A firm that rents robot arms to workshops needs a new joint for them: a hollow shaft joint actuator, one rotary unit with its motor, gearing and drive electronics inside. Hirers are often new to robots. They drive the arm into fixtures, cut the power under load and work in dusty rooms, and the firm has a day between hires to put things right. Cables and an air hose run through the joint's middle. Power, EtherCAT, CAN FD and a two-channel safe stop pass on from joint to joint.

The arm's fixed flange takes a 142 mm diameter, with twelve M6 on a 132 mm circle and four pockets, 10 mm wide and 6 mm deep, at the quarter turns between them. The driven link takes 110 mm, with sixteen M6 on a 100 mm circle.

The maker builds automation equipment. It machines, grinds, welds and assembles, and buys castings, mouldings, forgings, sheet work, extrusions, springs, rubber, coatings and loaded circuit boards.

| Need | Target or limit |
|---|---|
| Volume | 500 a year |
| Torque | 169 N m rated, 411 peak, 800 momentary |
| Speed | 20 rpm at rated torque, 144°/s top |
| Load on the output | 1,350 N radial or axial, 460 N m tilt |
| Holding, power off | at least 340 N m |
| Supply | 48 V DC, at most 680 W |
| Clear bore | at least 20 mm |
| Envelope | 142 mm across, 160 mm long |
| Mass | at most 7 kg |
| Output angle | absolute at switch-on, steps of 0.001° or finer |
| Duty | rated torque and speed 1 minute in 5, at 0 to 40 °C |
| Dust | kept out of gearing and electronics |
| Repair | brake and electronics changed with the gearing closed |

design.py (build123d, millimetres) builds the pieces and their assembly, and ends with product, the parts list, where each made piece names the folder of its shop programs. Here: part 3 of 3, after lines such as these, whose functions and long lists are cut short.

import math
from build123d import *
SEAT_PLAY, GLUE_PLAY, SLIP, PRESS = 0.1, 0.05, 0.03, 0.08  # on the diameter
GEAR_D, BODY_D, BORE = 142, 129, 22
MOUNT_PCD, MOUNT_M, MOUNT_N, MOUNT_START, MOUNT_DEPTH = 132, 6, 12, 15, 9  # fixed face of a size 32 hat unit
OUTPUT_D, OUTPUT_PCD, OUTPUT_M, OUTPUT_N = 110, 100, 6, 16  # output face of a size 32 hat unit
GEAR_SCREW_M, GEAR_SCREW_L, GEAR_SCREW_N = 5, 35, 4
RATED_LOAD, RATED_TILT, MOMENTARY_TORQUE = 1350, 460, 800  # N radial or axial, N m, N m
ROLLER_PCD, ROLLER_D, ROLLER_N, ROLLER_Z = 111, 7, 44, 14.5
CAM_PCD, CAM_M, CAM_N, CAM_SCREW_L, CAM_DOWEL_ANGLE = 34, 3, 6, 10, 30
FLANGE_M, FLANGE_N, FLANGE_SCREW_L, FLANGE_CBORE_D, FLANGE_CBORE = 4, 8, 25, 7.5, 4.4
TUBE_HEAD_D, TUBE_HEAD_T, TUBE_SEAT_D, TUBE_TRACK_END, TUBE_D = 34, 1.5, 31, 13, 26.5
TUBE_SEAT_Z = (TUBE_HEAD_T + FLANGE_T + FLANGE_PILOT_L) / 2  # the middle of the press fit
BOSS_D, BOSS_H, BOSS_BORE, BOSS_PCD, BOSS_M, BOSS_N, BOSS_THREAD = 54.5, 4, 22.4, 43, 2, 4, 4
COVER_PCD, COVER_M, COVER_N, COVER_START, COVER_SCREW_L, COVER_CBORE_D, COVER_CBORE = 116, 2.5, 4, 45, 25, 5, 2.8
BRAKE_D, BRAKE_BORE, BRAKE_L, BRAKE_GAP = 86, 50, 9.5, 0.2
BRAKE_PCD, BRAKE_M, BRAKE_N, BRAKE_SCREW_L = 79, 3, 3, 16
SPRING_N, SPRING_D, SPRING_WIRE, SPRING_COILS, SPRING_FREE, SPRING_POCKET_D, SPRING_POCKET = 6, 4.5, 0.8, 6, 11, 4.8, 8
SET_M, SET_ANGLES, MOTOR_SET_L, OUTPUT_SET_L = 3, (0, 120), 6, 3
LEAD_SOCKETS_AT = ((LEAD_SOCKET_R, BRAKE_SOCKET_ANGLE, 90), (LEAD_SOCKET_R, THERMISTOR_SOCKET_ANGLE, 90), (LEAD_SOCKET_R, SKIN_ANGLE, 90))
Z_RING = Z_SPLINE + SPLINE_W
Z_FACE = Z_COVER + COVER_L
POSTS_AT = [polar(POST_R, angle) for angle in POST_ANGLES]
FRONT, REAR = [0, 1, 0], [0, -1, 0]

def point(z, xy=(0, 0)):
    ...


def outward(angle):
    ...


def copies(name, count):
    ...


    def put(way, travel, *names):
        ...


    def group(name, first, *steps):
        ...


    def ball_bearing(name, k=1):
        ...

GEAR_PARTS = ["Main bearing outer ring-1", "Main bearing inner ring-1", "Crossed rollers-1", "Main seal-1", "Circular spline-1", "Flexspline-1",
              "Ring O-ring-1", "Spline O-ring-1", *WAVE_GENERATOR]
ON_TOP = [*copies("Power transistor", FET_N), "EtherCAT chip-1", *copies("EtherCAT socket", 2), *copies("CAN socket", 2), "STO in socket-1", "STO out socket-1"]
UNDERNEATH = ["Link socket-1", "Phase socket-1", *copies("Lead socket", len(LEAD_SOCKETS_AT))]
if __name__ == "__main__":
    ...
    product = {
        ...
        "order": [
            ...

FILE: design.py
            put(FRONT, 15, "Sleeve O-ring-1"),
            put(FRONT, 40, "Housing O-ring-1"),
            put(FRONT, 45, *GEAR_PARTS),
            put(FRONT, 60, *copies("Gear screw", GEAR_SCREW_N)),
            put(FRONT, 30, *copies("Cam screw", CAM_N)),
            put(FRONT, 15, "Cam seal-1"),
            put(FRONT, 10, "Flange O-ring-1"),
            group("output", "Output flange-1", put(FRONT, 150, "Output tube-1")),
            put(FRONT, 150, "@output"),
            put(FRONT, 35, *copies("Flange screw", FLANGE_N)),
            put(REAR, 45, "Brake hub-1"),
            group("disc", "Friction disc-1", put(FRONT, 10, "Friction lining-1"), put(REAR, 10, "Friction lining-2")),
            group("brake", "Brake body-1", put(FRONT, 15, "Dowel-4"), put(REAR, 15, "Brake coil-1"), put(REAR, 15, *copies("Brake spring", SPRING_N)),
                  put(REAR, 15, *copies("Brake spacer", BRAKE_N)), put(REAR, 15, "Armature-1"), put(REAR, 15, "@disc"), put(REAR, 15, "Counter plate-1"),
                  put(REAR, 25, *copies("Counter plate screw", BRAKE_N))),  # its gap and torque are tested on the bench
            put(REAR, 55, "@brake"),  # with its coil live, so that the disc finds the hub's square
            put(REAR, 60, *copies("Brake screw", BRAKE_N)),
            put(REAR, 35, "Board carrier-1"),
            put(REAR, 40, *copies("Carrier screw", COVER_N)),
            put(REAR, 35, "Motor hub shim-1"),  # chosen by the depth from the carrier's board seat to the brake hub
            group("motor encoder", "Motor encoder hub-1", put(REAR, 10, "Motor encoder ring-1")),
            put(REAR, 35, "@motor encoder"),
            *[put(outward(angle), 55, name) for angle, name in zip(SET_ANGLES, copies("Motor hub screw", 2))],
            group("encoder board", "Encoder board-1", put(FRONT, 10, "Encoder sensor-1"), put(REAR, 10, "Encoder sensor-2", "Link header-1")),
            put(REAR, 25, "@encoder board"),
            put(REAR, 25, *copies("Standoff", len(POSTS_AT))),
            put(REAR, 25, "Output hub shim-1"),  # chosen by the height of the tube's step over the sensor; the gap lies open to a feeler
            group("output encoder", "Output encoder hub-1", put(FRONT, 10, "Output encoder ring-1")),
            put(REAR, 30, "@output encoder"),
            *[put(outward(angle), 60, name) for angle, name in zip(SET_ANGLES, copies("Output hub screw", 2))],
            put(REAR, 25, "Nylon standoff-1"),
            group("drive board", "Drive board-1", put(REAR, 15, *ON_TOP), put(REAR, 20, *copies("Power plug", 2), *copies("Power pin", 4)), put(FRONT, 20, *UNDERNEATH),
                  put(REAR, 15, "Heat sink-1"), put(FRONT, 15, "Phase plug-1", *copies("Lead plug", len(LEAD_SOCKETS_AT)))),  # plugged in the open, on the leads' slack
            put(REAR, 35, "@drive board"),
            put(REAR, 20, *copies("Board screw", len(POSTS_AT))),
            put(REAR, 40, "Dowel-2"),
            group("cover", "Rear cover-1", put(FRONT, 35, *ball_bearing("Tube bearing"), *copies("Tube bearing seal", 2)), put(FRONT, 30, "Thermal pad-1"), put(REAR, 15, *copies("Light pipe", 2))),
            put(REAR, 40, "@cover"),
            put(REAR, 40, *copies("Cover screw", COVER_N)),
        ],
        "show": [
            {"move": {"brake": BRAKE_GAP}, "seconds": 0.3},
            {"move": {"output": 200}, "seconds": 2.2},
            {"move": {"output": -30}, "seconds": 2.5},
            {"move": {"output": 0}, "seconds": 0.7},
            {"move": {"brake": 0}, "seconds": 0.3},
        ],
        "carries": [{"on": ["Output flange-1"], "newtons": RATED_LOAD}],
        "stands": False,
        # The gear and flange screws only keep the joint together. The arm's own twelve M6 (fixed face) and sixteen M6 (output face)
        #   clamp the same rings and carry the torque; they are not among the pieces
        "mounted": ["Main bearing outer ring-1"],
        "part_of": "robot arm",
        # The tube's press fit alone carries the output encoder and keeps the grease in, also when the aluminium flange is hot
        "tolerances": {
            "Output flange": {"features": [{"at": [TUBE_SEAT_D / 2, 0, TUBE_SEAT_Z], "size": "JS7"}]},
            "Output tube": {"features": [{"at": [(TUBE_SEAT_D + PRESS) / 2, 0, TUBE_SEAT_Z], "size": "js5"}]},
        },
        "spec": {
            "size": [GEAR_D, Z_FACE + BOSS_H, GEAR_D],
            "grams": 6310,
            "volts": 48,
            "watts": 680,  # taken from the supply at the motor's full 603 W
            "mates": [["Main bearing outer ring-1", f"PCD {MOUNT_PCD}"], ["Output flange-1", f"PCD {OUTPUT_PCD}"]],
            "loads": [
                {"joint": "output", "newton_metres": MOMENTARY_TORQUE},
                {"on": "Output flange-1", "newtons": RATED_LOAD, "way": FRONT, "at": point(0, (0, OUTPUT_PCD / 2 - 10))},
                {"on": "Output flange-1", "newtons": RATED_LOAD, "way": [0, 0, -1], "at": point(Z_RING + ROLLER_Z - 1000 * RATED_TILT / RATED_LOAD)},
            ],
        },
    }
